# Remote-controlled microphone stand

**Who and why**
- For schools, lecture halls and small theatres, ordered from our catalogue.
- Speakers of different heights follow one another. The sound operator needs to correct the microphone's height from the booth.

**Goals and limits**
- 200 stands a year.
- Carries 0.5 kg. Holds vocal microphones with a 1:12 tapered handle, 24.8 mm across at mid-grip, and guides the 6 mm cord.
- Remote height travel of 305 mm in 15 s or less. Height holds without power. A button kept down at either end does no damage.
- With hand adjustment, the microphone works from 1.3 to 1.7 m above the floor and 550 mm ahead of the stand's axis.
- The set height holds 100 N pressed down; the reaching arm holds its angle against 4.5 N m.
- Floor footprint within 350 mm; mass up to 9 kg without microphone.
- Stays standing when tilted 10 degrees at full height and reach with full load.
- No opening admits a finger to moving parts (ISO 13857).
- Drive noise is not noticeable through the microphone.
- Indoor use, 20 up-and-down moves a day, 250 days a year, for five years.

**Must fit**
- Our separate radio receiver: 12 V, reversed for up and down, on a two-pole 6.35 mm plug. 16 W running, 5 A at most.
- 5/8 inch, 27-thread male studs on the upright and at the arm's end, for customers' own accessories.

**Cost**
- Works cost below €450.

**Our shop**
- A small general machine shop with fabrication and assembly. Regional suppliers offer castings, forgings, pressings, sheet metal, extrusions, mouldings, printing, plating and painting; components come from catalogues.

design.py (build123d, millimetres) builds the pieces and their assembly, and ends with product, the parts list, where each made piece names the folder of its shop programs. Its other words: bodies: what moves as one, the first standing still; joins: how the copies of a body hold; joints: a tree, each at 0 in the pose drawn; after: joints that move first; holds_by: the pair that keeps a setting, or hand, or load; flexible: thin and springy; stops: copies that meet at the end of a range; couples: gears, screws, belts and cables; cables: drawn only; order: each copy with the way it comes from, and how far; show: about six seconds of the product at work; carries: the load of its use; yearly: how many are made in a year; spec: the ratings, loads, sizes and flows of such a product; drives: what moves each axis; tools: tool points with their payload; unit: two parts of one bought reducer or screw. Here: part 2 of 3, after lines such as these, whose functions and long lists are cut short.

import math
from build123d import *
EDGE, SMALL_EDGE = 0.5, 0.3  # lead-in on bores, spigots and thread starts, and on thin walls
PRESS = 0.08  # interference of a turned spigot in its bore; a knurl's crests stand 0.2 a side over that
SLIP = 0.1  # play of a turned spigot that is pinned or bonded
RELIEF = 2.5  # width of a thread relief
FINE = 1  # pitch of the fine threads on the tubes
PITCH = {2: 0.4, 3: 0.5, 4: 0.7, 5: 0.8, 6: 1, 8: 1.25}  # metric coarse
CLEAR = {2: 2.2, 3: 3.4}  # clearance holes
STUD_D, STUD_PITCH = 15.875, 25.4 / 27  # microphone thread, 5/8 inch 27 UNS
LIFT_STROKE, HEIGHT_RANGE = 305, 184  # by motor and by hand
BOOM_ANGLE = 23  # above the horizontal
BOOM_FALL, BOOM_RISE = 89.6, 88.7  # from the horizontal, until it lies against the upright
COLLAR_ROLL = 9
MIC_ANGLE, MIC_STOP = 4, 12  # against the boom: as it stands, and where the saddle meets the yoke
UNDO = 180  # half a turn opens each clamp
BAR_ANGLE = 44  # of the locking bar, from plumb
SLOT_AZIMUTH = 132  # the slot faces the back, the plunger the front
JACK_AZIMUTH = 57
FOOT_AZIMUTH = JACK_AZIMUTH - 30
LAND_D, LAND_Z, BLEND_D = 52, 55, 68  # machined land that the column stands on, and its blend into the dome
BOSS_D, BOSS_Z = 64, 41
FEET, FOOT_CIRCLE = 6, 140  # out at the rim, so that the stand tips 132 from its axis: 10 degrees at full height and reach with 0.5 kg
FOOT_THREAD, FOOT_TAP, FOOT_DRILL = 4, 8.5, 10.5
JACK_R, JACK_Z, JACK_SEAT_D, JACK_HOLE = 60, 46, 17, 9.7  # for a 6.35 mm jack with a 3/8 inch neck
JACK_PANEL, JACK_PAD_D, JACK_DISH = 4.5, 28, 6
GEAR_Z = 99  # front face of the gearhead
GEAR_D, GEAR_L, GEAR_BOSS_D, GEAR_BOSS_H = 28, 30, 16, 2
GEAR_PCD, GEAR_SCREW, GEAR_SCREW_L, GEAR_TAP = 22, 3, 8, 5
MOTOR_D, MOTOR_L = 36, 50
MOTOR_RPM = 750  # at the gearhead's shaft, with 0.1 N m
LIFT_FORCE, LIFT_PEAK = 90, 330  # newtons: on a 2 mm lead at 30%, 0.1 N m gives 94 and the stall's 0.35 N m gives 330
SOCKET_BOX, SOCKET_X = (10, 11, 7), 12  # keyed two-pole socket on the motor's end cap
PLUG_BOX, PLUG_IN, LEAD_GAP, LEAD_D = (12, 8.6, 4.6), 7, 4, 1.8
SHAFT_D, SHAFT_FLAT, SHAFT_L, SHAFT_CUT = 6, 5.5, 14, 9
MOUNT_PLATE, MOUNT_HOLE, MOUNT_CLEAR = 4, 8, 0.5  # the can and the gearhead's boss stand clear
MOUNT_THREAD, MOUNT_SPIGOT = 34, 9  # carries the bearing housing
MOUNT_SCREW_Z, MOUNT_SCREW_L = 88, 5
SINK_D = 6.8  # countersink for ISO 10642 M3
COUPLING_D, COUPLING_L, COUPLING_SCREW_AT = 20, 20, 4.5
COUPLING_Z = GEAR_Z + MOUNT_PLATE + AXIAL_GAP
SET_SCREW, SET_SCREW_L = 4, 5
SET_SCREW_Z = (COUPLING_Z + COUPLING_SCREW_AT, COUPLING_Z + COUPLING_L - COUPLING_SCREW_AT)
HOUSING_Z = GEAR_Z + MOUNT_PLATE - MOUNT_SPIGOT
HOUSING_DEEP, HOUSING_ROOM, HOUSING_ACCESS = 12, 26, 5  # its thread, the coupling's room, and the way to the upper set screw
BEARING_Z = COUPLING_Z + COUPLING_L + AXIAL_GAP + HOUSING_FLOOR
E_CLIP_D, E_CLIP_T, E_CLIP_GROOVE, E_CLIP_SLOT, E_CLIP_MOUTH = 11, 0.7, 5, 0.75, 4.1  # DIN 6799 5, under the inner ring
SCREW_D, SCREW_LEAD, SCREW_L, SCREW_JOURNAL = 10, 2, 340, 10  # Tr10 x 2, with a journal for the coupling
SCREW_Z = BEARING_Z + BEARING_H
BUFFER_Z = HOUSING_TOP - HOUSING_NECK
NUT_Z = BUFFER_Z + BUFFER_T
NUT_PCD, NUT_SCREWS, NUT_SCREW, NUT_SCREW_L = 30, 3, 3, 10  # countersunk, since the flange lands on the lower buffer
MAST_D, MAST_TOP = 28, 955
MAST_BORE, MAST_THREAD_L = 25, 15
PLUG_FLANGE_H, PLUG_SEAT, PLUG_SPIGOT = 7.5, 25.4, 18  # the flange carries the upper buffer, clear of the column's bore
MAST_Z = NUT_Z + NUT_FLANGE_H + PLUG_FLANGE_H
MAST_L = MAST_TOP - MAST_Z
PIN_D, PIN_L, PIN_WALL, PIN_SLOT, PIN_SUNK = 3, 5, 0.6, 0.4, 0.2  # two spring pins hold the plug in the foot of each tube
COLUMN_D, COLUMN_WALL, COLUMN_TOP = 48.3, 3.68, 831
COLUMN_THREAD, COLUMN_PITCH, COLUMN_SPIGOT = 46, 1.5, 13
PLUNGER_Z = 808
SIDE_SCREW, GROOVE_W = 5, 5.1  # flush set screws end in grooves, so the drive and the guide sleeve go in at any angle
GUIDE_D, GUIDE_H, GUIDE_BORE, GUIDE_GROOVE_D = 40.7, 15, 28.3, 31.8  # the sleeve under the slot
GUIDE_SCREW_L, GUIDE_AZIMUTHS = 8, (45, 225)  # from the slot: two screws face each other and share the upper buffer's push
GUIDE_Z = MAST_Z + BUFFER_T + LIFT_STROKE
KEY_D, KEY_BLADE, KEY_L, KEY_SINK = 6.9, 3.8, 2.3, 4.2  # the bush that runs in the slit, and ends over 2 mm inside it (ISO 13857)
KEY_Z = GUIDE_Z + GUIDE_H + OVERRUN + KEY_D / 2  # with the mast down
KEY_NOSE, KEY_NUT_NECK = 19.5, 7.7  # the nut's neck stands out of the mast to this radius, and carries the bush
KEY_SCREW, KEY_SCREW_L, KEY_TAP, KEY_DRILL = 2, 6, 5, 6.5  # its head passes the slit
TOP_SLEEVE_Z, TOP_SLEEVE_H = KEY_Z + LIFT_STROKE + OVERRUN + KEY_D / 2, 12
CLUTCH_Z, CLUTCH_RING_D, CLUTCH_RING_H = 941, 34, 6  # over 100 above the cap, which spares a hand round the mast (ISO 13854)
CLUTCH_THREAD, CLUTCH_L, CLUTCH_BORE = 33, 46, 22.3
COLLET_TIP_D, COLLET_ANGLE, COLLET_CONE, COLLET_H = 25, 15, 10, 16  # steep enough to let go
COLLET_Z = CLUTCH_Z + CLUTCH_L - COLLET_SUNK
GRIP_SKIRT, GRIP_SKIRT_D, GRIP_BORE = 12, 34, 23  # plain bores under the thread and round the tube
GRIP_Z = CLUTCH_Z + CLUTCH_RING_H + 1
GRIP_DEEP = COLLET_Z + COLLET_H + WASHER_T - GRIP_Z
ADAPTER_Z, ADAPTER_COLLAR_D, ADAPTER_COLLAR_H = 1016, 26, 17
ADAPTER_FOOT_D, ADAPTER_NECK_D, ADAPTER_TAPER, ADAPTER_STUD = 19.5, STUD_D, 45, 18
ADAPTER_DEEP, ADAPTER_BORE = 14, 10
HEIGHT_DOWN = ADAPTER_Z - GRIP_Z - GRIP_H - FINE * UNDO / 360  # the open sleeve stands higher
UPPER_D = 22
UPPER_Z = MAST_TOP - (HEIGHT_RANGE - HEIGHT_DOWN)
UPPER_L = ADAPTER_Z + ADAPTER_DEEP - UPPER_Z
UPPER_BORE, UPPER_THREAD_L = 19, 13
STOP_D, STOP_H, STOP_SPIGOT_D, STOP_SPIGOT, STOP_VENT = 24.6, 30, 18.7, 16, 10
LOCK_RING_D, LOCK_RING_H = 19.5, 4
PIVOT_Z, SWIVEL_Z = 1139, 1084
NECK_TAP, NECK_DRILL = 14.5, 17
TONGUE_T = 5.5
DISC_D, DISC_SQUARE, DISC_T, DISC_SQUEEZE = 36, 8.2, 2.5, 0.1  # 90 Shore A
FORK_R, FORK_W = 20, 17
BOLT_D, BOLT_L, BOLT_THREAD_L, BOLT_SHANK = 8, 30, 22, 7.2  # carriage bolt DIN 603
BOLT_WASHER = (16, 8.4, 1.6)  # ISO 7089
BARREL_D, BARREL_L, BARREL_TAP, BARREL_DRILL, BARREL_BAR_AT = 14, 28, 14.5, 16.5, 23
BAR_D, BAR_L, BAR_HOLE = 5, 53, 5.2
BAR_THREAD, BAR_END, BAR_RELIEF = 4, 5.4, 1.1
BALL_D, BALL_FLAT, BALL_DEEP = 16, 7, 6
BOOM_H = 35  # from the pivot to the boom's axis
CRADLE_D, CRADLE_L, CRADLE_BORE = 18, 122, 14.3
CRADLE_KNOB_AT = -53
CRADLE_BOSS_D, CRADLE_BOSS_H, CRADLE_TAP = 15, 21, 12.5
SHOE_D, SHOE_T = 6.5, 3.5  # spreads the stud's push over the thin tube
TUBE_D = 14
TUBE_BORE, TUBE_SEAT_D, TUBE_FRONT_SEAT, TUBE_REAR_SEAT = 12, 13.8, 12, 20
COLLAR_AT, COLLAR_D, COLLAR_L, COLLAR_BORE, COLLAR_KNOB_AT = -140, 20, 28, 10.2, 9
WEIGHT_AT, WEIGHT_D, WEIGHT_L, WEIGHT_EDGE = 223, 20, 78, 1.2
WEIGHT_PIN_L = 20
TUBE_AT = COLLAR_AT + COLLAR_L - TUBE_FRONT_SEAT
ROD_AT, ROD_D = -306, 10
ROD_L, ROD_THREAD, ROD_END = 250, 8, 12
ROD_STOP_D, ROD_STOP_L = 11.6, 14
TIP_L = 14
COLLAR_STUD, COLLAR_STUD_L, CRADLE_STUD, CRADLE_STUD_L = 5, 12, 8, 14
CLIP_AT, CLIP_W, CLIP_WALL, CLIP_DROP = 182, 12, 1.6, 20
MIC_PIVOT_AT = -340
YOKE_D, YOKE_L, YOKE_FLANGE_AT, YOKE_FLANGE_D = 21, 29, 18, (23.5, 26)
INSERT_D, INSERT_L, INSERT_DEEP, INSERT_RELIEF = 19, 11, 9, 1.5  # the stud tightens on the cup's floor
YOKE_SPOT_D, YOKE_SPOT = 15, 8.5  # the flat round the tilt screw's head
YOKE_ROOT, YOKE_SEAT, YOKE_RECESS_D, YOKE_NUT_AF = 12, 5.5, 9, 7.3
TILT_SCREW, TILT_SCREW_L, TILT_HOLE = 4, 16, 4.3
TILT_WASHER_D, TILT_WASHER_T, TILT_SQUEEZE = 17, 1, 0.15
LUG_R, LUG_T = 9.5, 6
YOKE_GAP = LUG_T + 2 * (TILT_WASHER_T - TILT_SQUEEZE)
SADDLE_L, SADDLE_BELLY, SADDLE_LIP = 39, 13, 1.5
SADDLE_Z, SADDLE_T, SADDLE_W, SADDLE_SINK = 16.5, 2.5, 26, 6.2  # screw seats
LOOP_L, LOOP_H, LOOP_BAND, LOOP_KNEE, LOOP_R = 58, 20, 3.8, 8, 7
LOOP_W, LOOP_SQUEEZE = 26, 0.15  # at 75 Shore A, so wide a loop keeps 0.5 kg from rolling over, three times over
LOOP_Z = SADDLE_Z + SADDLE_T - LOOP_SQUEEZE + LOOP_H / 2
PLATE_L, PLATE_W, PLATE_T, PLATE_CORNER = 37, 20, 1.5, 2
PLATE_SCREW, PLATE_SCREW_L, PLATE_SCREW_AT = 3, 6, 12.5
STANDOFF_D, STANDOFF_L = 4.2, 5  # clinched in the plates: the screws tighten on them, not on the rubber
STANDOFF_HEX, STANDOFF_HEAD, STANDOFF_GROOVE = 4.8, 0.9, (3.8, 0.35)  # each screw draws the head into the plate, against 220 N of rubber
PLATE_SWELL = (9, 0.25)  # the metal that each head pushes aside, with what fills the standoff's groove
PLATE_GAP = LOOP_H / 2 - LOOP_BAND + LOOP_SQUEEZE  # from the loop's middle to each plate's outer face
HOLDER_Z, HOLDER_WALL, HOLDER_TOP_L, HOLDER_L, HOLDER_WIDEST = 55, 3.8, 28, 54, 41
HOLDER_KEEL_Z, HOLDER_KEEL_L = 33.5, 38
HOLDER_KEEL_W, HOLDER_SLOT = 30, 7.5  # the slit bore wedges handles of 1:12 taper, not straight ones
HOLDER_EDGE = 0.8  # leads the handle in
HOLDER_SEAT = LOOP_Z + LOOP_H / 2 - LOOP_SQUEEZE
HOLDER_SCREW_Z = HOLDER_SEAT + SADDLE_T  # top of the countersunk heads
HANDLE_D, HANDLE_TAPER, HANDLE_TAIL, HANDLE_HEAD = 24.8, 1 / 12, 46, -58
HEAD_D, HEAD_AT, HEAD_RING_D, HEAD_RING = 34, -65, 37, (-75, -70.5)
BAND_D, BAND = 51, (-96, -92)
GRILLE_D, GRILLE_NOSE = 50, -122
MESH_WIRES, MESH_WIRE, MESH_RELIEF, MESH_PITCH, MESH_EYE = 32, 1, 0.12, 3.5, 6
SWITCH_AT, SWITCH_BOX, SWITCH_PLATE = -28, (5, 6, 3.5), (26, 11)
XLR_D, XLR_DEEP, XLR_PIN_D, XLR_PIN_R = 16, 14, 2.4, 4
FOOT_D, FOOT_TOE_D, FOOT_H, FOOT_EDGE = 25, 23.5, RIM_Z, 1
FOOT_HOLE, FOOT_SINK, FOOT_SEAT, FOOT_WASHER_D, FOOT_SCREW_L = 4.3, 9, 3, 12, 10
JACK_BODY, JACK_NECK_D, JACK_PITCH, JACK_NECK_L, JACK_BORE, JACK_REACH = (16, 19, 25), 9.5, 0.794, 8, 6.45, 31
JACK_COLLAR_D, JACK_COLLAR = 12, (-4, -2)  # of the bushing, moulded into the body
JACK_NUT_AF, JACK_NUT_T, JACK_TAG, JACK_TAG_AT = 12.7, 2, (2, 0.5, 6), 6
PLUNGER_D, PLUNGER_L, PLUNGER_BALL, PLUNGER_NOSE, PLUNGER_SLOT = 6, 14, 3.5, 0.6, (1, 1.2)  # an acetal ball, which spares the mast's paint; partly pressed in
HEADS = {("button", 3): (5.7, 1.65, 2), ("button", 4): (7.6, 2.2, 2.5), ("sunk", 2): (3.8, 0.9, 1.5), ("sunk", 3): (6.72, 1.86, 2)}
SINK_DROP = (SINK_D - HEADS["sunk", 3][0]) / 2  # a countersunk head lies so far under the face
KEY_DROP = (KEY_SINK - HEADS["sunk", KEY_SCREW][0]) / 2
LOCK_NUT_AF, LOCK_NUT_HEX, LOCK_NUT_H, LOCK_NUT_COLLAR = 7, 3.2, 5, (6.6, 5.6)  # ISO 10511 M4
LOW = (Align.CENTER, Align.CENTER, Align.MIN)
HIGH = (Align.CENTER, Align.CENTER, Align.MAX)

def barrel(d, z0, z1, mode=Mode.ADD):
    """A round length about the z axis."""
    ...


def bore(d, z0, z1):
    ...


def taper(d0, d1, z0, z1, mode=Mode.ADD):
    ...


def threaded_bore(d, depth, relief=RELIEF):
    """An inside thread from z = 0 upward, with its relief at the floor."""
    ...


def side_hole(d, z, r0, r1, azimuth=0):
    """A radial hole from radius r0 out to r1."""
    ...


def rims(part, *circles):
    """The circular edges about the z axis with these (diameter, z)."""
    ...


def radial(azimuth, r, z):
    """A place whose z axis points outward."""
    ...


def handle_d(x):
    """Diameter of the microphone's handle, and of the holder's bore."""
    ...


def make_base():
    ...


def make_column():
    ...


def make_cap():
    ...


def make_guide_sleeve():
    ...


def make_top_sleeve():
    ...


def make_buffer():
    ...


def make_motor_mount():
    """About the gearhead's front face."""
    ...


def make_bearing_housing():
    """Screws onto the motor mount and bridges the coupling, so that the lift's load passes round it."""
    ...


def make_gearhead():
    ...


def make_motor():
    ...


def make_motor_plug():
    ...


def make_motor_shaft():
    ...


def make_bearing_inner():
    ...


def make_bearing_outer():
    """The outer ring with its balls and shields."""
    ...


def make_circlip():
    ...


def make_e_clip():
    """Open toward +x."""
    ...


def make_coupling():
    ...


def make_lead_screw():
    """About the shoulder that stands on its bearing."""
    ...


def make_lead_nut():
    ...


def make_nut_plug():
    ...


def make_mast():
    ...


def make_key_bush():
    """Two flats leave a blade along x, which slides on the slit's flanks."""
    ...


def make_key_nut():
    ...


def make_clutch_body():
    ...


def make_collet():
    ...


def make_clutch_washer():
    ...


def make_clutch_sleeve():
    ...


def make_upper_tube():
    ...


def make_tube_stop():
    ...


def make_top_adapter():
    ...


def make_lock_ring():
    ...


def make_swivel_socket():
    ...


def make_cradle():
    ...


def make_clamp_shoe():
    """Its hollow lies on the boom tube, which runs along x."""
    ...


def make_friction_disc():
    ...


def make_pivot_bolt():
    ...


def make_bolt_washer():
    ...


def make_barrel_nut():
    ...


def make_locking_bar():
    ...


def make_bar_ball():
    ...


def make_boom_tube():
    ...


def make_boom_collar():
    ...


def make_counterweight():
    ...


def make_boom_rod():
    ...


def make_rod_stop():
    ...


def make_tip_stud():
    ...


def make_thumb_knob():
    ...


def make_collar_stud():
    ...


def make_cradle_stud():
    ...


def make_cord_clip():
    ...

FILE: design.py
# ================================================================ Shock mount
def make_mount_yoke():
    """About its pivot, with the socket toward +z."""
    with BuildPart() as yoke:
        with BuildSketch(Plane.XZ):
            with BuildLine():
                Polyline((YOKE_D / 2, 0), (YOKE_D / 2, YOKE_FLANGE_AT - 1), (YOKE_FLANGE_D[0] / 2, YOKE_FLANGE_AT),
                         (YOKE_FLANGE_D[1] / 2, YOKE_L), (0, YOKE_L), (0, -YOKE_D / 2))
                RadiusArc((0, -YOKE_D / 2), (YOKE_D / 2, 0), -YOKE_D / 2)
            make_face()
        revolve(axis=Axis.Z)
        fillet(rims(yoke, (YOKE_FLANGE_D[1], YOKE_L)), 1)
        bore(INSERT_D, YOKE_L - INSERT_L, YOKE_L)
        with Locations((0, 0, YOKE_ROOT)):
            Box(2 * YOKE_D, YOKE_GAP, 2 * YOKE_D, align=HIGH, mode=Mode.SUBTRACT)
        side_hole(TILT_HOLE, 0, -YOKE_D, YOKE_D, 90)
        side_hole(YOKE_SPOT_D, 0, YOKE_SPOT, YOKE_D, -90)
        side_hole(YOKE_RECESS_D, 0, YOKE_SEAT, YOKE_D, -90)
        with BuildSketch(Plane.XZ.offset(-YOKE_SEAT)):
            RegularPolygon(YOKE_NUT_AF / 2, 6, major_radius=False)
        extrude(amount=-YOKE_D, mode=Mode.SUBTRACT)
    return yoke.part


def make_mount_insert():
    with BuildPart() as insert:
        barrel(INSERT_D + PRESS, 0, INSERT_L)  # knurled, and pressed in hot
        threaded_bore(STUD_D, INSERT_DEEP, INSERT_RELIEF)
        chamfer(rims(insert, (INSERT_D + PRESS, INSERT_L)), EDGE)
    return insert.part


def make_tilt_washer():
    with BuildPart() as washer:
        barrel(TILT_WASHER_D, 0, TILT_WASHER_T)
        bore(TILT_HOLE, 0, TILT_WASHER_T)
    return washer.part


def both_halves(*half):
    """An outline's corners, from those of its right half."""
    return [*half, *((-x, y) for x, y in reversed(half))]


def make_mount_foot():
    top = SADDLE_Z + SADDLE_T
    with BuildPart() as foot:
        with BuildSketch(Plane.XZ):
            Circle(LUG_R)
            Rectangle(2 * LUG_R, SADDLE_BELLY, align=(Align.CENTER, Align.MIN))
            Circle(TILT_HOLE / 2, mode=Mode.SUBTRACT)
        extrude(amount=LUG_T / 2, both=True)
        with BuildSketch(Plane.XZ):
            Polygon(*both_halves((LUG_R, SADDLE_BELLY), (SADDLE_L / 2, top - SADDLE_LIP), (SADDLE_L / 2, top)), align=None)
        extrude(amount=SADDLE_W / 2, both=True)
        with GridLocations(2 * PLATE_SCREW_AT, 0, 2, 1):
            bore(CLEAR[PLATE_SCREW], SADDLE_Z, top)
            bore(SADDLE_SINK, SADDLE_BELLY, SADDLE_Z)
    return foot.part


def make_shock_loop():
    """A closed band about the y axis, narrower where it stands on the saddle."""
    with BuildPart() as loop:
        with BuildSketch(Plane.XZ) as band:
            Polygon(*both_halves((SADDLE_L / 2, -LOOP_H / 2), (LOOP_L / 2, LOOP_KNEE - LOOP_H / 2), (LOOP_L / 2, LOOP_H / 2)), align=None)
            fillet(band.vertices(), LOOP_R)
            offset(amount=-LOOP_BAND, mode=Mode.SUBTRACT)
        extrude(amount=LOOP_W / 2, both=True)
        with GridLocations(2 * PLATE_SCREW_AT, 0, 2, 1):
            bore(STANDOFF_D, -LOOP_H, LOOP_H)
    return loop.part


def plate_blank():
    """The clamp plate before its standoffs are clinched in."""
    with BuildPart() as blank:
        with BuildSketch():
            RectangleRounded(PLATE_L, PLATE_W, PLATE_CORNER)
            with GridLocations(2 * PLATE_SCREW_AT, 0, 2, 1):
                Circle(STANDOFF_D / 2, mode=Mode.SUBTRACT)
        extrude(amount=PLATE_T)
    return blank.part


def make_clamp_plate():
    with BuildPart() as plate:
        add(plate_blank())
        with GridLocations(2 * PLATE_SCREW_AT, 0, 2, 1):
            taper(PLATE_SWELL[0], STANDOFF_D + SLIP, PLATE_T, PLATE_T + PLATE_SWELL[1])
            bore(STANDOFF_D, PLATE_T, STANDOFF_L)
        with BuildSketch():  # where the standoffs' heads sink in
            with GridLocations(2 * PLATE_SCREW_AT, 0, 2, 1):
                RegularPolygon(STANDOFF_HEX / 2, 6, major_radius=False)
        extrude(amount=STANDOFF_HEAD, mode=Mode.SUBTRACT)
    return plate.part


def make_standoff():
    neck_d, neck_h = STANDOFF_GROOVE
    with BuildPart() as standoff:
        with BuildSketch():
            RegularPolygon(STANDOFF_HEX / 2, 6, major_radius=False)
        extrude(amount=STANDOFF_HEAD)
        barrel(neck_d, STANDOFF_HEAD, STANDOFF_HEAD + neck_h)  # the plate's metal flows in here
        barrel(STANDOFF_D, STANDOFF_HEAD + neck_h, STANDOFF_L)
        bore(PLATE_SCREW, 0, STANDOFF_L)
    return standoff.part


def make_holder():
    end, top = HOLDER_L / 2, HOLDER_Z + HANDLE_D / 2 + HOLDER_WALL
    axis = Location((0, 0, HOLDER_Z), (0, 90, 0))
    with BuildPart() as holder:
        with Locations(axis):
            taper(handle_d(-HOLDER_L) + 2 * HOLDER_WALL, handle_d(HOLDER_L) + 2 * HOLDER_WALL, -HOLDER_L, HOLDER_L)
        with BuildSketch(Plane.YZ) as keel:
            Polygon((-HOLDER_KEEL_W / 2, HOLDER_KEEL_Z), (HOLDER_KEEL_W / 2, HOLDER_KEEL_Z), (HANDLE_D / 2 + 1.5, HOLDER_Z),
                    (-HANDLE_D / 2 - 1.5, HOLDER_Z), align=None)
        extrude(amount=HOLDER_L, both=True)
        with BuildSketch(Plane.XZ) as side:
            with BuildLine():
                half = Polyline((0, HOLDER_KEEL_Z), (HOLDER_KEEL_L / 2, HOLDER_KEEL_Z), (end, HOLDER_WIDEST), (HOLDER_TOP_L / 2, top),
                                (HOLDER_TOP_L / 2 - 1, top + 3), (0, top + 3))
                mirror(half, Plane.YZ)
            make_face()
            fillet([v for v in side.vertices() if v.Y < HOLDER_Z and abs(v.X) > 1], 4)
        extrude(amount=HOLDER_L, both=True, mode=Mode.INTERSECT)
        with Locations(axis):
            taper(handle_d(-HOLDER_L), handle_d(HOLDER_L), -HOLDER_L, HOLDER_L, Mode.SUBTRACT)
        fillet(holder.edges(Select.LAST).filter_by(GeomType.LINE, reverse=True), HOLDER_EDGE)
        with Locations((0, 0, HOLDER_SEAT)):
            Box(2 * HOLDER_L, LOOP_W + 0.6, LOOP_H, align=HIGH, mode=Mode.SUBTRACT)  # channel for the loop
        with Locations((0, 0, HOLDER_Z)):
            Box(2 * HOLDER_L, HOLDER_SLOT, HANDLE_D, align=LOW, mode=Mode.SUBTRACT)
        with Locations((0, 0, HOLDER_SCREW_Z)), GridLocations(2 * PLATE_SCREW_AT, 0, 2, 1):
            CounterSinkHole(CLEAR[PLATE_SCREW] / 2, SINK_D / 2, PLATE_SCREW_L, 90)
            bore(SINK_D, 0, HOLDER_WALL)
    return holder.part


# ================================================================ Microphone, along z with its tail toward +z
def make_mic_handle():
    with BuildPart() as handle:
        taper(handle_d(HANDLE_HEAD), handle_d(HANDLE_TAIL), HANDLE_HEAD, HANDLE_TAIL)
        taper(HEAD_D, handle_d(HANDLE_HEAD), HEAD_AT, HANDLE_HEAD)
        barrel(HEAD_D, HEAD_RING[1], HEAD_AT)
        barrel(HEAD_RING_D, *HEAD_RING)
        fillet(rims(handle, (handle_d(HANDLE_TAIL), HANDLE_TAIL)), 1)
        bore(XLR_D, HANDLE_TAIL - XLR_DEEP, HANDLE_TAIL)
        with PolarLocations(XLR_PIN_R, 3):
            barrel(XLR_PIN_D, HANDLE_TAIL - XLR_DEEP, HANDLE_TAIL - 3)
        plate_at = SWITCH_AT - SWITCH_PLATE[0] / 3
        with BuildSketch(Plane(radial(180, 0, plate_at))):
            SlotOverall(*SWITCH_PLATE)
        extrude(amount=handle_d(plate_at - SWITCH_PLATE[0] / 2) / 2)
        with Locations(radial(180, handle_d(SWITCH_AT) / 2, SWITCH_AT)):
            Box(*SWITCH_BOX, align=LOW)
    return handle.part


def make_mic_band():
    with BuildPart() as band:
        barrel(BAND_D, *BAND)
        fillet(band.edges().filter_by(GeomType.CIRCLE), EDGE)
        bore(GRILLE_D, *BAND)
    return band.part


def grille_section(under):
    """Half the grille's outline, so far under its wires."""
    r, neck = GRILLE_D / 2 - under, HEAD_RING_D / 2 - EDGE - under
    with BuildSketch(Plane.XZ) as section:
        with BuildLine():
            Polyline((r, GRILLE_NOSE + GRILLE_D / 2), (r, BAND[1]), (neck, HEAD_RING[0]), (0, HEAD_RING[0]), (0, GRILLE_NOSE + under))
            RadiusArc((0, GRILLE_NOSE + under), (r, GRILLE_NOSE + GRILLE_D / 2), -r)
        make_face()
    return section.sketch


def make_mic_grille():
    core, weft, warp = (grille_section(MESH_RELIEF * k) for k in (1.5, 0.8, 0.4))
    rings = int((HEAD_RING[0] - GRILLE_NOSE) / MESH_PITCH)
    with BuildSketch(Plane.XZ) as hoops:
        with Locations((0, (GRILLE_NOSE + HEAD_RING[0]) / 2)), GridLocations(0, MESH_PITCH, 1, rings):
            Rectangle(GRILLE_D, MESH_WIRE)
    with BuildSketch(Plane.XZ) as strand:
        with Locations((MESH_EYE, HEAD_RING[0] - MESH_WIRE)):
            Rectangle(GRILLE_D, GRILLE_D, align=(Align.MIN, Align.MAX))
    with BuildPart() as wire:
        revolve((warp & strand.sketch) - grille_section(MESH_WIRE), Axis.Z, math.degrees(2 * MESH_WIRE / GRILLE_D))
    with BuildPart() as grille:
        revolve(core + (weft & hoops.sketch), Axis.Z)
        with PolarLocations(0, MESH_WIRES):
            add(wire.part)
        barrel(GRILLE_D, *BAND)
    return grille.part


# ================================================================ Small bought parts
def make_foot():
    with BuildPart() as foot:
        taper(FOOT_TOE_D, FOOT_D, -FOOT_H, 0)
        fillet(rims(foot, (FOOT_TOE_D, -FOOT_H)), FOOT_EDGE)
        bore(FOOT_HOLE, -FOOT_H, 0)
        bore(FOOT_SINK, -FOOT_H, -FOOT_SEAT)
        bore(FOOT_WASHER_D, -FOOT_SEAT, 1 - FOOT_SEAT)
    return foot.part


def make_foot_washer():
    with BuildPart() as washer:
        barrel(FOOT_WASHER_D, -FOOT_SEAT, 1 - FOOT_SEAT)
        bore(FOOT_HOLE, -FOOT_SEAT, 1 - FOOT_SEAT)
    return washer.part


def make_jack_body():
    with BuildPart() as body:
        Box(*JACK_BODY, align=HIGH)
        chamfer(body.edges().filter_by(Axis.Z), 1)
        bore(JACK_BORE, JACK_NECK_L - JACK_REACH, 0)
        bore(JACK_NECK_D, JACK_COLLAR[0], 0)
        bore(JACK_COLLAR_D, *JACK_COLLAR)
    return body.part


def make_jack_neck():
    with BuildPart() as neck:
        barrel(JACK_NECK_D, JACK_COLLAR[0], JACK_NECK_L)
        barrel(JACK_COLLAR_D, *JACK_COLLAR)
        bore(JACK_BORE, JACK_COLLAR[0], JACK_NECK_L)
        chamfer(rims(neck, (JACK_NECK_D, JACK_NECK_L), (JACK_BORE, JACK_NECK_L)), SMALL_EDGE)
    return neck.part


def make_jack_tag():
    with BuildPart() as tag:
        Box(*JACK_TAG, align=HIGH)
        side_hole(JACK_TAG[0] / 2, 2 - JACK_TAG[2], -1, 1, 90)
    return tag.part


def hex_nut(d, across, height):
    with BuildPart() as nut:
        with BuildSketch():
            RegularPolygon(across / 2, 6, major_radius=False)
            Circle(d / 2, mode=Mode.SUBTRACT)
        extrude(amount=height)
    return nut.part


def make_lock_nut():
    with BuildPart() as nut:
        add(hex_nut(TILT_SCREW, LOCK_NUT_AF, LOCK_NUT_HEX))
        taper(*LOCK_NUT_COLLAR, LOCK_NUT_HEX, LOCK_NUT_H)
        bore(TILT_SCREW, 0, LOCK_NUT_H)
    return nut.part


def make_plunger():
    """Its nose end lies on z = 0, its slot at +z."""
    with BuildPart() as plunger:
        barrel(PLUNGER_D, 0, PLUNGER_L)
        chamfer(plunger.edges().filter_by(GeomType.CIRCLE), 0.8)
        bore(PLUNGER_BALL, 0, PLUNGER_BALL - PLUNGER_NOSE)
        with Locations((0, 0, PLUNGER_L)):
            Box(PLUNGER_SLOT[0], PLUNGER_D, PLUNGER_SLOT[1], align=HIGH, mode=Mode.SUBTRACT)
    return plunger.part


def make_plunger_ball():
    with BuildPart() as ball:
        with Locations((0, 0, PLUNGER_BALL / 2 - PLUNGER_NOSE)):
            Sphere(PLUNGER_BALL / 2)
    return ball.part


def spring_pin(length):
    """ISO 8752, from z = 0 downward."""
    with BuildPart() as pin:
        barrel(PIN_D, -length, 0)
        chamfer(pin.edges().filter_by(GeomType.CIRCLE), PIN_WALL / 2)
        bore(PIN_D - 2 * PIN_WALL, -length, 0)
        Box(PIN_D, PIN_SLOT, length, align=(Align.MIN, Align.CENTER, Align.MAX), mode=Mode.SUBTRACT)
    return pin.part


def socket_screw(head, d, length):
    """A button (ISO 7380), countersunk (ISO 10642) or set screw (ISO 4026), with its shank toward -z."""
    across, high, key = HEADS.get((head, d), (d, 0, d / 2))
    top = 0 if head == "sunk" else high
    with BuildPart() as screw:
        barrel(d, -length, 0)
        chamfer(rims(screw, (d, -length)), 0.12 * d)
        if head == "sunk":
            taper(d, across, -high, 0)
        elif head == "button":
            with BuildSketch(Plane.XZ):
                with BuildLine():
                    Polyline((0.6 * key, high), (0, high), (0, 0), (across / 2, 0), (across / 2, 0.15 * high))
                    RadiusArc((across / 2, 0.15 * high), (0.6 * key, high), -0.65 * across)
                make_face()
            revolve(axis=Axis.Z)
        with BuildSketch(Plane.XY.offset(top)):
            RegularPolygon(key / 2, 6, major_radius=False)
        extrude(amount=-0.4 * d, mode=Mode.SUBTRACT)
    return screw.part


# ================================================================ Places
FLIP = Rot(180, 0, 0)
FRONT, BACK = Rot(90, 0, 0), Rot(-90, 0, 0)  # turn +z toward -y and +y
BOOM = Location((0, 0, PIVOT_Z), (0, BOOM_ANGLE, 0))
MIC = BOOM * Location((MIC_PIVOT_AT, 0, BOOM_H), (0, MIC_ANGLE, 0))
MIC_AXIS = MIC * Location((0, 0, HOLDER_Z), (0, 90, 0))
JACK = Rot(0, 0, JACK_AZIMUTH) * Pos(JACK_R, 0, JACK_Z - JACK_PANEL)
BARREL = Location((0, FORK_W / 2 + BOLT_WASHER[2], PIVOT_Z), (0, 90 + BAR_ANGLE, 0)) * BACK
BAR = BARREL * radial(0, -BARREL_D / 2, BARREL_BAR_AT)


def upright(z, azimuth=0):
    """On the column's axis, with +x toward the slot."""
    return Location((0, 0, z), (0, 0, SLOT_AZIMUTH + azimuth))


def along(s, turn=0):
    """On the boom's axis, with +z toward its tail."""
    return BOOM * Location((s, 0, BOOM_H), (0, 90, 0)) * Rot(0, 0, turn)


def at(place, *local):
    return list((place * Pos(*local or (0, 0, 0))).position)


def way(place, *local):
    return list(Vector(at(place, *local or (0, 0, 1))) - place.position)


MOTOR = upright(GEAR_Z, -90)
MOTOR_PLUG = MOTOR * Pos(SOCKET_X + SOCKET_BOX[0] / 2 - PLUG_IN, 0, -GEAR_L - MOTOR_L - SOCKET_BOX[2] / 2)
COLLAR = along(COLLAR_AT, -90 - COLLAR_ROLL)
SHOE = along(CRADLE_KNOB_AT, -90) * radial(0, TUBE_D / 2, 0)
KNOBS = [COLLAR * radial(0, ROD_D / 2 + COLLAR_STUD_L, COLLAR_KNOB_AT), SHOE * Pos(0, 0, SHOE_T + CRADLE_STUD_L)]
PINS = [radial(azimuth + side, d / 2 - PIN_SUNK, z) for azimuth, d, z in
        ((SLOT_AZIMUTH, MAST_D, MAST_Z + PLUG_SPIGOT / 2), (0, UPPER_D, UPPER_Z + STOP_SPIGOT / 2)) for side in (0, 180)]
PLATES = [MIC * Pos(0, 0, LOOP_Z) * side * Pos(0, 0, PLATE_GAP - PLATE_T) for side in (FLIP, Location())]
FOOT_PLACES = [Pos(0, 0, FOOT_H) * p for p in PolarLocations(FOOT_CIRCLE, FEET, FOOT_AZIMUTH)]
GUIDE_SCREWS = [radial(SLOT_AZIMUTH + azimuth, COLUMN_D / 2, GUIDE_Z + GUIDE_H / 2) for azimuth in GUIDE_AZIMUTHS]
KEY = radial(SLOT_AZIMUTH, KEY_NOSE, KEY_Z)
PLUNGER = radial(SLOT_AZIMUTH + 180, MAST_D / 2 + PLUNGER_NOSE, PLUNGER_Z)

if __name__ == "__main__":
    foot, foot_washer, foot_screw = make_foot(), make_foot_washer(), socket_screw("button", FOOT_THREAD, FOOT_SCREW_L)
    jack_tag, buffer, friction_disc, bar_ball = make_jack_tag(), make_buffer(), make_friction_disc(), make_bar_ball()
    thumb_knob, tilt_washer, clamp_plate = make_thumb_knob(), make_tilt_washer(), make_clamp_plate()
    standoff, short_pin = make_standoff(), spring_pin(PIN_L)
    guide_screw, set_screw = socket_screw("set", SIDE_SCREW, GUIDE_SCREW_L), socket_screw("set", SET_SCREW, SET_SCREW_L)
    gear_screw, nut_screw = socket_screw("sunk", GEAR_SCREW, GEAR_SCREW_L), socket_screw("sunk", NUT_SCREW, NUT_SCREW_L)
    saddle_screw, holder_screw = socket_screw("button", PLATE_SCREW, PLATE_SCREW_L), socket_screw("sunk", PLATE_SCREW, PLATE_SCREW_L)
    assembly = Compound(children=[
        Location() * make_base(),  # Base-1
        *[p * foot for p in FOOT_PLACES],  # Foot
        *[p * foot_washer for p in FOOT_PLACES],  # Foot washer
        *[p * Pos(0, 0, -FOOT_SEAT) * FLIP * foot_screw for p in FOOT_PLACES],  # Foot screw
        JACK * make_jack_body(),  # Jack body-1
        JACK * make_jack_neck(),  # Jack neck-1
        *[JACK * Pos(0, side * JACK_TAG_AT, -JACK_BODY[2]) * jack_tag for side in (1, -1)],  # Jack tag
        JACK * Pos(0, 0, JACK_PANEL) * hex_nut(JACK_NECK_D, JACK_NUT_AF, JACK_NUT_T),  # Jack nut-1
        upright(LAND_Z) * make_column(),  # Column-1
        upright(COLUMN_TOP) * make_cap(),  # Cap-1
        upright(GUIDE_Z) * make_guide_sleeve(),  # Guide sleeve-1
        upright(TOP_SLEEVE_Z) * make_top_sleeve(),  # Top sleeve-1
        *[p * guide_screw for p in GUIDE_SCREWS],  # Guide screw
        radial(SLOT_AZIMUTH, COLUMN_D / 2, MOUNT_SCREW_Z) * socket_screw("set", SIDE_SCREW, MOUNT_SCREW_L),  # Mount screw-1
        PLUNGER * make_plunger(),  # Ball plunger-1
        PLUNGER * make_plunger_ball(),  # Plunger ball-1
        upright(GEAR_Z) * make_motor_mount(),  # Motor mount-1
        MOTOR * make_gearhead(),  # Gearhead-1
        MOTOR * make_motor(),  # Motor-1
        MOTOR * make_motor_shaft(),  # Motor shaft-1
        MOTOR_PLUG * make_motor_plug(),  # Motor plug-1
        *[upright(GEAR_Z + MOUNT_PLATE - SINK_DROP) * p * gear_screw for p in PolarLocations(GEAR_PCD / 2, 4, 45)],  # Gearhead screw
        upright(HOUSING_Z, -90) * make_bearing_housing(),  # Bearing housing-1
        upright(BEARING_Z) * make_bearing_outer(),  # Bearing outer ring-1
        upright(BEARING_Z) * make_bearing_inner(),  # Bearing inner ring-1
        upright(SCREW_Z) * make_circlip(),  # Circlip-1
        upright(BEARING_Z - E_CLIP_T) * make_e_clip(),  # E-clip-1
        *[upright(z) * buffer for z in (BUFFER_Z, MAST_Z)],  # Buffer
        upright(COUPLING_Z, -90) * make_coupling(),  # Coupling-1
        *[radial(SLOT_AZIMUTH - 90, SHAFT_FLAT - SHAFT_D / 2 + SET_SCREW_L, z) * set_screw for z in SET_SCREW_Z],  # Set screw
        upright(SCREW_Z, -90) * make_lead_screw(),  # Lead screw-1
        upright(NUT_Z) * make_lead_nut(),  # Lead nut-1
        *[upright(NUT_Z + SINK_DROP) * p * FLIP * nut_screw for p in PolarLocations(NUT_PCD / 2, NUT_SCREWS)],  # Nut screw
        upright(MAST_Z) * make_nut_plug(),  # Nut plug-1
        upright(MAST_Z) * make_mast(),  # Mast-1
        KEY * FLIP * make_key_nut(),  # Key nut-1
        KEY * make_key_bush(),  # Key bush-1
        KEY * Pos(0, 0, KEY_L - KEY_DROP) * socket_screw("sunk", KEY_SCREW, KEY_SCREW_L),  # Key screw-1
        upright(CLUTCH_Z) * make_clutch_body(),  # Clutch body-1
        upright(COLLET_Z) * make_collet(),  # Collet-1
        upright(COLLET_Z + COLLET_H) * make_clutch_washer(),  # Clutch washer-1
        upright(GRIP_Z) * make_clutch_sleeve(),  # Clutch sleeve-1
        Pos(0, 0, UPPER_Z) * make_upper_tube(),  # Upper tube-1
        Pos(0, 0, UPPER_Z) * make_tube_stop(),  # Tube stop-1
        *[p * short_pin for p in PINS],  # Spring pin
        Pos(0, 0, ADAPTER_Z) * make_top_adapter(),  # Top adapter-1
        Pos(0, 0, SWIVEL_Z - LOCK_RING_H) * make_lock_ring(),  # Lock ring-1
        Pos(0, 0, SWIVEL_Z) * make_swivel_socket(),  # Swivel socket-1
        BOOM * make_cradle(),  # Cradle-1
        *[BOOM * side * Pos(0, 0, TONGUE_T / 2 - DISC_SQUEEZE / 2) * friction_disc for side in (FRONT, BACK)],  # Friction disc
        BOOM * FRONT * Pos(0, 0, FORK_W / 2) * make_pivot_bolt(),  # Pivot bolt-1
        BOOM * BACK * Pos(0, 0, FORK_W / 2) * make_bolt_washer(),  # Bolt washer-1
        BARREL * make_barrel_nut(),  # Barrel nut-1
        BAR * make_locking_bar(),  # Locking bar-1
        *[BAR * end * bar_ball for end in (FLIP, Pos(0, 0, BAR_L))],  # Bar ball
        along(TUBE_AT) * make_boom_tube(),  # Boom tube-1
        COLLAR * make_boom_collar(),  # Boom collar-1
        along(WEIGHT_AT) * make_counterweight(),  # Counterweight-1
        along(WEIGHT_AT) * radial(180, WEIGHT_PIN_L / 2, TUBE_REAR_SEAT / 2) * spring_pin(WEIGHT_PIN_L),  # Weight pin-1
        along(CLIP_AT) * make_cord_clip(),  # Cord clip-1
        *[p * thumb_knob for p in KNOBS],  # Thumb knob

        KNOBS[0] * make_collar_stud(),  # Collar stud-1
        KNOBS[1] * make_cradle_stud(),  # Cradle stud-1
        SHOE * make_clamp_shoe(),  # Clamp shoe-1
        along(ROD_AT) * make_boom_rod(),  # Boom rod-1
        along(ROD_AT + ROD_L) * make_rod_stop(),  # Rod stop-1
        along(ROD_AT - TIP_L) * make_tip_stud(),  # Tip stud-1
        along(MIC_PIVOT_AT) * make_mount_yoke(),  # Mount yoke-1
        along(MIC_PIVOT_AT + YOKE_L) * FLIP * make_mount_insert(),  # Mount insert-1
        *[MIC * side * Pos(0, 0, LUG_T / 2 - TILT_SQUEEZE / 2) * tilt_washer for side in (FRONT, BACK)],  # Tilt washer
        MIC * FRONT * Pos(0, 0, YOKE_SEAT) * socket_screw("button", TILT_SCREW, TILT_SCREW_L),  # Tilt screw-1
        along(MIC_PIVOT_AT) * BACK * Pos(0, 0, YOKE_SEAT) * make_lock_nut(),  # Tilt nut-1
        MIC * make_mount_foot(),  # Mount foot-1
        MIC * Pos(0, 0, LOOP_Z) * make_shock_loop(),  # Shock loop-1
        *[p * clamp_plate for p in PLATES],  # Clamp plate
        *[p * Pos(side * PLATE_SCREW_AT, 0, 0) * standoff for p in PLATES for side in (1, -1)],  # Standoff
        *[MIC * Pos(side * PLATE_SCREW_AT, 0, SADDLE_Z) * FLIP * saddle_screw for side in (1, -1)],  # Saddle screw
        MIC * make_holder(),  # Holder-1
        *[MIC * Pos(side * PLATE_SCREW_AT, 0, HOLDER_SCREW_Z - SINK_DROP) * holder_screw for side in (1, -1)],  # Holder screw
        MIC_AXIS * make_mic_handle(),  # Microphone handle-1
        MIC_AXIS * make_mic_grille(),  # Microphone grille-1
        MIC_AXIS * make_mic_band(),  # Microphone band-1
    ])

# ================================================================ Product
ALUMINIUM, HARD_ALUMINIUM, CAST_ALUMINIUM = "aluminium 6061-T6", "aluminium 7075-T6", "aluminium A356"
STEEL, TOUGH_STEEL, IRON = "free-cutting steel 11SMnPb30", "alloy steel 42CrMo4", "cast iron"
SHEET_STEEL, ACETAL = "mild steel S235", "acetal (POM)"
TUBE_STEEL = "structural steel S355"
BRASS, SHEET_BRASS, BRONZE = "brass C360", "brass C260", "phosphor bronze"
NYLON, NITRILE, NATURAL_RUBBER = "PA12", "rubber NBR", "rubber NR"
BLACK, BLACK_PLASTIC = "black paint", "black plastic"
GEARMOTOR = ("planetary gear motor 12 V, 36 mm can with built-in PTC thermal protector, 28 mm gearhead 5.2:1 for 0.6 N m peak, "
             "750 rpm, 0.1 N m, 1.3 A, stall 0.35 N m at 4 A")
LEAD_SCREW = "lead screw Tr10 x 2, 340 long, end machined for a 7 mm bearing, with flanged anti-backlash nut"
BALL_PLUNGER = "ball plunger M6 x 14, slot, stainless body, acetal ball, 7 to 14 N"
PHONE_JACK = "jack socket 6.35 mm, two-pole, panel, heavy duty, 5 A"
RUBBER_FOOT = "rubber foot 25 x 6.5, screw hole M4, 14 kg"
MICROPHONE = "handheld dynamic vocal microphone"


def thread(male, d, pitch, start, end):
    """From one point of the piece to another; a number is a height on its axis."""
    start, end = ([0, 0, p] if isinstance(p, (int, float)) else list(p) for p in (start, end))
    return {"male": male, "d": d, "pitch": pitch, "from": start, "to": end}


def made(folder, material, finish, *threads, **more):
    return {"folder": folder, "material": material, "finish": finish, **({"threads": list(threads)} if threads else {}), **more}


def bought(name, material, finish, grams, *threads, **more):
    return {"bought": name, "material": material, "finish": finish, "grams": grams, **({"threads": list(threads)} if threads else {}), **more}


def copies(name, *numbers):
    return [f"{name}-{n}" for n in numbers]


def put(what, source=None, travel=None, **more):
    return {"put": [what] if isinstance(what, str) else what, **({"from": source, "travel": travel} if source else {}), **more}


def against(direction):
    return [-v for v in direction]


UP, DOWN, FORE, AFT = [0, 0, 1], [0, 0, -1], [0, -1, 0], [0, 1, 0]
SLOT_SIDE, MOTOR_SIDE = way(upright(0), 1, 0, 0), way(MOTOR, 1, 0, 0)
TAILWARD, BOOM_UP, MIC_UP = way(along(0)), way(BOOM), way(MIC)
TIPWARD = against(TAILWARD)
CLIP_FORWARD, CLIP_BACK = CLIP_AT - CRADLE_L / 2, WEIGHT_AT - CLIP_AT - CLIP_W
SLIDE_BACK, SLIDE_FORWARD = -CRADLE_L / 2 - COLLAR_AT - COLLAR_L, CLIP_FORWARD + CLIP_BACK
ROD_IN, ROD_OUT = COLLAR_AT - ROD_AT, ROD_AT + ROD_L - TUBE_AT
TILT = [-BOOM_FALL - BOOM_ANGLE, BOOM_RISE - BOOM_ANGLE]
MIC_TILT = [-180 - MIC_STOP - MIC_ANGLE, MIC_STOP - MIC_ANGLE]
LOOSE = dict.fromkeys(("clutch", "tilt lock", "slide knob", "extension knob"), UNDO)
SET_UP = {"height.slide": 130, "height.turn": 35, "tilt": -18, "boom.slide": 40, "extension.slide": 60, "microphone tilt": -25}
STUD_ROOT = ADAPTER_COLLAR_H + ADAPTER_TAPER

product = {
    "name": "Radio-controlled microphone stand",
    "yearly": 200,
    "pieces": {
        "Base": made("base", IRON, BLACK, thread(False, COLUMN_THREAD, COLUMN_PITCH, BOSS_Z, LAND_Z)),
        "Column": made("column", ALUMINIUM, BLACK, thread(True, COLUMN_THREAD, COLUMN_PITCH, -COLUMN_SPIGOT, -RELIEF)),
        "Cap": made("cap", ALUMINIUM, "satin aluminium"),
        "Guide sleeve": made("guide_sleeve", ACETAL, BLACK_PLASTIC),
        "Top sleeve": made("top_sleeve", ACETAL, BLACK_PLASTIC),
        "Motor mount": made("motor_mount", ALUMINIUM, "aluminium", thread(True, MOUNT_THREAD, FINE, HOUSING_Z - GEAR_Z + RELIEF, MOUNT_PLATE)),
        "Bearing housing": made("bearing_housing", ALUMINIUM, "aluminium", thread(False, MOUNT_THREAD, FINE, 0, HOUSING_DEEP - RELIEF)),
        "Buffer": made("buffer", NITRILE, "black rubber"),
        "Nut plug": made("nut_plug", ACETAL, "white plastic"),
        "Mast": made("mast", TUBE_STEEL, BLACK, thread(True, MAST_D, FINE, MAST_L - MAST_THREAD_L, MAST_L)),
        "Key nut": made("key_nut", STEEL, "blackened steel"),
        "Key bush": made("key_bush", BRONZE, "bronze"),
        "Clutch body": made("clutch_body", STEEL, BLACK, thread(False, MAST_D, FINE, 0, MAST_TOP - CLUTCH_Z - RELIEF),
                            thread(True, CLUTCH_THREAD, FINE, CLUTCH_RING_H + RELIEF, CLUTCH_L)),
        "Collet": made("collet", ACETAL, "white plastic"),
        "Clutch washer": made("clutch_washer", SHEET_BRASS, "brass"),
        "Clutch sleeve": made("clutch_sleeve", ALUMINIUM, BLACK, thread(False, CLUTCH_THREAD, FINE, GRIP_SKIRT, GRIP_DEEP - RELIEF)),
        "Upper tube": made("upper_tube", ALUMINIUM, BLACK, thread(True, UPPER_D, FINE, UPPER_L - UPPER_THREAD_L, UPPER_L)),
        "Tube stop": made("tube_stop", ACETAL, "white plastic"),
        "Top adapter": made("top_adapter", STEEL, BLACK, thread(False, UPPER_D, FINE, 0, ADAPTER_DEEP - RELIEF),
                            thread(True, STUD_D, STUD_PITCH, STUD_ROOT + RELIEF, STUD_ROOT + ADAPTER_STUD)),
        "Lock ring": made("lock_ring", STEEL, "blackened steel", thread(False, STUD_D, STUD_PITCH, 0, LOCK_RING_H)),
        "Swivel socket": made("swivel_socket", CAST_ALUMINIUM, BLACK, thread(False, STUD_D, STUD_PITCH, 0, NECK_TAP)),
        "Cradle": made("cradle", CAST_ALUMINIUM, BLACK, thread(False, CRADLE_STUD, PITCH[CRADLE_STUD], (CRADLE_KNOB_AT, -CRADLE_BOSS_H, BOOM_H),
                                                               (CRADLE_KNOB_AT, CRADLE_TAP - CRADLE_BOSS_H, BOOM_H))),
        "Clamp shoe": made("clamp_shoe", BRASS, "brass"),
        "Cradle stud": made("cradle_stud", STEEL, "blackened steel", thread(True, CRADLE_STUD, PITCH[CRADLE_STUD], -CRADLE_STUD_L, -RELIEF)),
        "Friction disc": made("friction_disc", NITRILE, "black rubber"),
        "Barrel nut": made("barrel_nut", STEEL, BLACK, thread(False, BOLT_D, PITCH[BOLT_D], 0, BARREL_TAP)),
        "Locking bar": made("locking_bar", TOUGH_STEEL, BLACK),
        "Boom tube": made("boom_tube", TUBE_STEEL, BLACK),
        "Boom collar": made("boom_collar", STEEL, BLACK,
                            thread(False, COLLAR_STUD, PITCH[COLLAR_STUD], (COLLAR_D / 2, 0, COLLAR_KNOB_AT), (COLLAR_BORE / 2, 0, COLLAR_KNOB_AT))),
        "Collar stud": made("collar_stud", STEEL, "blackened steel", thread(True, COLLAR_STUD, PITCH[COLLAR_STUD], -COLLAR_STUD_L, -RELIEF)),
        "Counterweight": made("counterweight", STEEL, BLACK),
        "Boom rod": made("boom_rod", HARD_ALUMINIUM, BLACK, thread(True, ROD_THREAD, PITCH[ROD_THREAD], -ROD_END, -RELIEF),
                         thread(True, ROD_THREAD, PITCH[ROD_THREAD], ROD_L + RELIEF, ROD_L + ROD_END)),
        "Rod stop": made("rod_stop", BRASS, "brass", thread(False, ROD_THREAD, PITCH[ROD_THREAD], 0, ROD_STOP_L)),
        "Tip stud": made("tip_stud", STEEL, "nickel", thread(False, ROD_THREAD, PITCH[ROD_THREAD], 0, TIP_L), thread(True, STUD_D, STUD_PITCH, 0, TIP_L)),
        "Thumb knob": made("thumb_knob", ACETAL, BLACK_PLASTIC),
        "Cord clip": made("cord_clip", NYLON, BLACK_PLASTIC, flexible=True),
        "Mount yoke": made("mount_yoke", NYLON, BLACK_PLASTIC),
        "Mount insert": made("mount_insert", BRASS, "brass", thread(False, STUD_D, STUD_PITCH, 0, INSERT_DEEP - INSERT_RELIEF)),
        "Tilt washer": made("tilt_washer", NITRILE, "black rubber"),
        "Mount foot": made("mount_foot", NYLON, BLACK_PLASTIC),
        "Shock loop": made("shock_loop", NATURAL_RUBBER, "black rubber"),
        "Clamp plate": made("clamp_plate", SHEET_STEEL, BLACK, set=True),  # the standoffs' heads cold-form it as they are clinched in
        "Holder": made("holder", NYLON, BLACK_PLASTIC),
        "Gearhead": bought(GEARMOTOR, "steel", "steel", 75, *(thread(False, GEAR_SCREW, PITCH[GEAR_SCREW], at(p), at(p, 0, 0, -GEAR_TAP))
                                                           for p in PolarLocations(GEAR_PCD / 2, 4, 45))),
        "Motor": bought(GEARMOTOR, "zinc steel", "zinc steel", 165),
        "Motor shaft": bought(GEARMOTOR, "steel C45", "steel", 5),
        "Motor plug": bought("keyed two-pole plug, 3.96 mm pitch, 7 A", "PA6", "white plastic", 1),
        "Bearing outer ring": {"bought": "BEARING 627"},
        "Bearing inner ring": {"bought": "BEARING 627"},
        "Circlip": bought("bore circlip DIN 472 22 x 1, groove 23 x 1.1", "spring steel", "blackened spring steel", 1, flexible=True),
        "E-clip": {"bought": f"DIN6799 {E_CLIP_GROOVE}", "flexible": True},
        "Coupling": bought("flexible beam coupling 20 x 20, bores 6 and 6, 1 N m, 0.3 mm end float", "aluminium", "aluminium", 14,
                           *(thread(False, SET_SCREW, PITCH[SET_SCREW], (SHAFT_D / 2, 0, z), (COUPLING_D / 2, 0, z))
                             for z in (COUPLING_SCREW_AT, COUPLING_L - COUPLING_SCREW_AT))),
        "Lead screw": bought(LEAD_SCREW, "stainless steel 304", "stainless steel", 178),
        "Lead nut": bought(LEAD_SCREW, ACETAL, BLACK_PLASTIC, 9),
        "Ball plunger": bought(BALL_PLUNGER, "stainless steel 303", "stainless steel", 2.3, thread(True, PLUNGER_D, PITCH[PLUNGER_D], 0, PLUNGER_L)),
        "Plunger ball": bought(BALL_PLUNGER, ACETAL, "white plastic", 0.03),
        "Jack body": bought(PHONE_JACK, "PA6-GF30", BLACK_PLASTIC, 4.6),
        "Jack neck": bought(PHONE_JACK, "brass, nickel-plated", "nickel", 2.3, thread(True, JACK_NECK_D, JACK_PITCH, 0, JACK_NECK_L)),
        "Jack tag": bought(PHONE_JACK, "brass, tinned", "tinned", 0.06),
        "Jack nut": bought(PHONE_JACK, "brass, nickel-plated", "nickel", 1.2, thread(False, JACK_NECK_D, JACK_PITCH, 0, JACK_NUT_T)),
        "Foot": bought(RUBBER_FOOT, "rubber", "black rubber", 3.2),
        "Foot washer": bought(RUBBER_FOOT, "zinc steel", "zinc steel", 0.8),
        "Pivot bolt": bought("carriage bolt M8 x 30, DIN 603, class 4.6, black", "steel", "blackened steel", 16.5,
                             thread(True, BOLT_D, PITCH[BOLT_D], -BOLT_L, BOLT_THREAD_L - BOLT_L)),
        "Bar ball": bought("ball knob DIN 319 form E, 16 mm, M4 brass insert, black", "phenolic plastic", "polished black plastic", 3.6,
                           thread(False, BAR_THREAD, PITCH[BAR_THREAD], 0, BALL_DEEP)),
        "Spring pin": bought("slotted spring pin ISO 8752 3 x 5, heavy duty", "spring steel", "oiled spring steel", 0.17, flexible=True),
        "Weight pin": bought("slotted spring pin ISO 8752 3 x 20, heavy duty, 6.32 kN", "spring steel", "blackened steel", 0.7, flexible=True),
        "Bolt washer": {"bought": "ISO7089 M8", "finish": "blackened steel"},
        "Foot screw": {"bought": f"ISO7380 M{FOOT_THREAD}x{FOOT_SCREW_L}"},
        "Mount screw": {"bought": f"ISO4026 M{SIDE_SCREW}x{MOUNT_SCREW_L}", "finish": "blackened steel"},
        "Guide screw": {"bought": f"ISO4026 M{SIDE_SCREW}x{GUIDE_SCREW_L}", "finish": "blackened steel"},
        "Key screw": bought(f"countersunk screw ISO 14581 M{KEY_SCREW} x {KEY_SCREW_L}, T6, 3.8 mm head", "steel", "blackened steel", 0.15,
                            thread(True, KEY_SCREW, PITCH[KEY_SCREW], -KEY_SCREW_L, -HEADS["sunk", KEY_SCREW][1])),
        "Gearhead screw": {"bought": f"ISO10642 M{GEAR_SCREW}x{GEAR_SCREW_L}"},
        "Set screw": {"bought": f"ISO4026 M{SET_SCREW}x{SET_SCREW_L}"},
        "Nut screw": {"bought": f"ISO10642 M{NUT_SCREW}x{NUT_SCREW_L}"},
        "Tilt screw": {"bought": f"ISO7380 M{TILT_SCREW}x{TILT_SCREW_L}", "finish": "blackened steel"},
        "Tilt nut": {"bought": f"ISO10511 M{TILT_SCREW}", "finish": "blackened steel"},
        "Standoff": bought("self-clinching standoff M3 x 5, through thread, steel", "zinc steel", "zinc steel", 0.35,
                           thread(False, PLATE_SCREW, PITCH[PLATE_SCREW], STANDOFF_L, 0)),
        "Saddle screw": {"bought": f"ISO7380 M{PLATE_SCREW}x{PLATE_SCREW_L}", "finish": "blackened steel"},
        "Holder screw": {"bought": f"ISO10642 M{PLATE_SCREW}x{PLATE_SCREW_L}", "finish": "blackened steel"},
        "Microphone handle": bought(MICROPHONE, "zinc", "#2c2c2c paint", 250, prop=True),
        "Microphone grille": bought(MICROPHONE, "steel mesh", "#c4c4c0 paint", 42, prop=True),
        "Microphone band": bought(MICROPHONE, "steel", BLACK, 3, prop=True),
    },
    "bodies": {
        "frame": ["Base-1", "Column-1"],
        "screw": ["Motor shaft-1", "Bearing inner ring-1", "E-clip-1", "Coupling-1", "Lead screw-1", *copies("Set screw", 1, 2)],
        "mast": ["Mast-1", "Nut plug-1", "Lead nut-1", "Buffer-2", *copies("Nut screw", 1, 2, 3), *copies("Spring pin", 1, 2),
                 "Key nut-1", "Key bush-1", "Key screw-1", "Clutch body-1", "Collet-1", "Clutch washer-1"],
        "clutch": ["Clutch sleeve-1"],
        "upper tube": ["Upper tube-1", "Tube stop-1", *copies("Spring pin", 3, 4), "Top adapter-1", "Lock ring-1", "Swivel socket-1"],
        "cradle": ["Cradle-1", *copies("Friction disc", 1, 2), "Pivot bolt-1", "Bolt washer-1", "Clamp shoe-1"],
        "tilt lock": ["Barrel nut-1"],
        "locking bar": ["Locking bar-1", *copies("Bar ball", 1, 2)],
        "slide knob": ["Thumb knob-2", "Cradle stud-1"],
        "boom": ["Boom tube-1", "Boom collar-1", "Counterweight-1", "Weight pin-1"],
        "cord clip": ["Cord clip-1"],
        "extension knob": ["Thumb knob-1", "Collar stud-1"],
        "rod": ["Boom rod-1", "Rod stop-1", "Tip stud-1", "Mount yoke-1", "Mount insert-1", *copies("Tilt washer", 1, 2), "Tilt screw-1", "Tilt nut-1"],
        "microphone": ["Mount foot-1", "Shock loop-1", *copies("Clamp plate", 1, 2), *copies("Standoff", 1, 2, 3, 4), *copies("Saddle screw", 1, 2),
                       "Holder-1", *copies("Holder screw", 1, 2), "Microphone handle-1", "Microphone grille-1", "Microphone band-1"],
    },
    # Every metal thread that no hand turns in use is set with medium thread locker, and the nut screws jam in their acetal
    "joins": [
        ["Cap-1", "Column-1", "press"],
        ["Top sleeve-1", "Column-1", "press"],
        ["Bearing inner ring-1", "Lead screw-1", "press"],
        ["E-clip-1", "Lead screw-1", "snap"],
        ["Circlip-1", "Bearing housing-1", "snap"],
        ["Buffer-1", "Bearing housing-1", "press"],
        ["Buffer-2", "Mast-1", "press"],
        ["Motor plug-1", "Motor-1", "press"],  # plugged and latched, and pulled by hand
        *[[pin, other, "press"] for pin in copies("Spring pin", 1, 2) for other in ("Mast-1", "Nut plug-1")],
        *[[pin, other, "press"] for pin in copies("Spring pin", 3, 4) for other in ("Upper tube-1", "Tube stop-1")],
        ["Key nut-1", "Mast-1", "press"],
        ["Boom collar-1", "Boom tube-1", "glue"],  # retaining compound
        *[["Weight pin-1", other, "press"] for other in ("Counterweight-1", "Boom tube-1")],
        ["Thumb knob-1", "Collar stud-1", "press"],
        ["Thumb knob-2", "Cradle stud-1", "press"],
        ["Mount insert-1", "Mount yoke-1", "press"],
        *[[f"Standoff-{n}", f"Clamp plate-{(n + 1) // 2}", "press"] for n in (1, 2, 3, 4)],  # clinched: 900 N to push out
        ["Microphone handle-1", "Holder-1", "rests"],  # wedged: a push of 20 N springs the slit 1:12 taper open, and it holds 14 N
    ],
    # The four clamps are listed as far as use opens them; turned further, each comes off its thread
    "joints": [
        {"name": "lift", "type": "slide", "on": "frame", "moves": "mast", "at": [0, 0, COLUMN_TOP], "axis": UP, "range": [0, LIFT_STROKE]},
        {"name": "screw", "type": "hinge", "on": "frame", "moves": "screw", "at": [0, 0, GEAR_Z], "axis": UP},
        {"name": "clutch", "type": "screw", "on": "mast", "moves": "clutch", "at": [0, 0, GRIP_Z], "axis": UP, "pitch": FINE, "range": [0, UNDO]},
        {"name": "height", "type": "turn-slide", "on": "mast", "moves": "upper tube", "at": [0, 0, COLLET_Z], "axis": UP,
         "range": {"slide": [-HEIGHT_DOWN, HEIGHT_RANGE - HEIGHT_DOWN]}, "after": {"clutch": UNDO}, "holds_by": ["Collet-1", "Upper tube-1"]},
        {"name": "tilt", "type": "hinge", "on": "upper tube", "moves": "cradle", "at": at(BOOM), "axis": AFT,
         "range": TILT, "after": {"tilt lock": UNDO}, "holds_by": ["Friction disc-1", "Swivel socket-1"]},
        {"name": "tilt lock", "type": "screw", "on": "cradle", "moves": "tilt lock", "at": at(BARREL), "axis": AFT, "pitch": PITCH[BOLT_D], "range": [0, UNDO]},
        {"name": "locking bar", "type": "slide", "on": "tilt lock", "moves": "locking bar", "at": at(BAR), "axis": way(BAR),
         "range": [BARREL_D - BAR_L, 0], "holds_by": "hand"},
        {"name": "slide knob", "type": "screw", "on": "cradle", "moves": "slide knob", "at": at(KNOBS[1]), "axis": way(KNOBS[1]),
         "pitch": PITCH[CRADLE_STUD], "range": [0, 360]},
        {"name": "boom", "type": "turn-slide", "on": "cradle", "moves": "boom", "at": at(along(0)), "axis": TIPWARD,
         "range": {"slide": [-SLIDE_BACK, SLIDE_FORWARD]}, "after": {"slide knob": UNDO, "clip.slide": CLIP_BACK}, "holds_by": ["Clamp shoe-1", "Boom tube-1"]},
        {"name": "clip", "type": "turn-slide", "on": "boom", "moves": "cord clip", "at": at(along(CLIP_AT)), "axis": TAILWARD,
         "range": {"slide": [-CLIP_FORWARD, CLIP_BACK]}, "holds_by": ["Cord clip-1", "Boom tube-1"]},
        {"name": "extension knob", "type": "screw", "on": "boom", "moves": "extension knob", "at": at(KNOBS[0]), "axis": way(KNOBS[0]),
         "pitch": PITCH[COLLAR_STUD], "range": [0, 360]},
        {"name": "extension", "type": "turn-slide", "on": "boom", "moves": "rod", "at": at(COLLAR), "axis": TIPWARD,
         "range": {"slide": [-ROD_IN, ROD_OUT]}, "after": {"extension knob": UNDO}, "holds_by": ["Collar stud-1", "Boom rod-1"]},
        {"name": "microphone tilt", "type": "hinge", "on": "rod", "moves": "microphone", "at": at(MIC), "axis": AFT, "range": MIC_TILT,
         "holds_by": ["Tilt washer-1", "Mount foot-1"]},
    ],
    "stops": [
        {"joint": "lift", "at": 0, "between": ["Lead nut-1", "Buffer-1"]},
        {"joint": "lift", "at": LIFT_STROKE, "between": ["Buffer-2", "Guide sleeve-1"]},
        {"joint": "height.slide", "at": -HEIGHT_DOWN, "between": ["Top adapter-1", "Clutch sleeve-1"]},
        {"joint": "height.slide", "at": HEIGHT_RANGE - HEIGHT_DOWN, "between": ["Tube stop-1", "Clutch body-1"]},
        {"joint": "tilt", "at": TILT[0], "between": ["Mount yoke-1", "Column-1"]},
        {"joint": "tilt", "at": TILT[1], "between": ["Cord clip-1", "Clutch sleeve-1"]},
        {"joint": "boom.slide", "at": -SLIDE_BACK, "between": ["Boom collar-1", "Cradle-1"]},
        {"joint": "boom.slide", "at": SLIDE_FORWARD, "between": ["Cord clip-1", "Cradle-1"]},  # with the counterweight behind the clip
        {"joint": "clip.slide", "at": -CLIP_FORWARD, "between": ["Cord clip-1", "Cradle-1"]},
        {"joint": "clip.slide", "at": CLIP_BACK, "between": ["Cord clip-1", "Counterweight-1"]},
        {"joint": "extension.slide", "at": -ROD_IN, "between": ["Tip stud-1", "Boom collar-1"]},
        {"joint": "extension.slide", "at": ROD_OUT, "between": ["Rod stop-1", "Boom collar-1"]},
        *[{"joint": "microphone tilt", "at": end, "between": ["Mount foot-1", "Mount yoke-1"]} for end in MIC_TILT],
        {"joint": "locking bar", "at": 0, "between": ["Bar ball-1", "Barrel nut-1"]},
        {"joint": "locking bar", "at": BARREL_D - BAR_L, "between": ["Bar ball-2", "Barrel nut-1"]},
    ],
    "couples": [{"follows": "screw", "drive": "lift", "ratio": -360 / SCREW_LEAD, "between": ["Lead screw-1", "Lead nut-1"], "unit": True}],
    # The screw locks itself: its lead angle is 4 degrees. Backing off a buffer takes 40% of the torque that ran onto it.
    "drives": [{"joint": "lift", "by": ["Motor-1", "Motor shaft-1"], "rated": LIFT_FORCE, "peak": LIFT_PEAK, "speed": MOTOR_RPM / 60 * SCREW_LEAD}],
    "tools": [{"on": "Holder-1", "at": at(MIC_AXIS), "payload_kg": 0.5}],
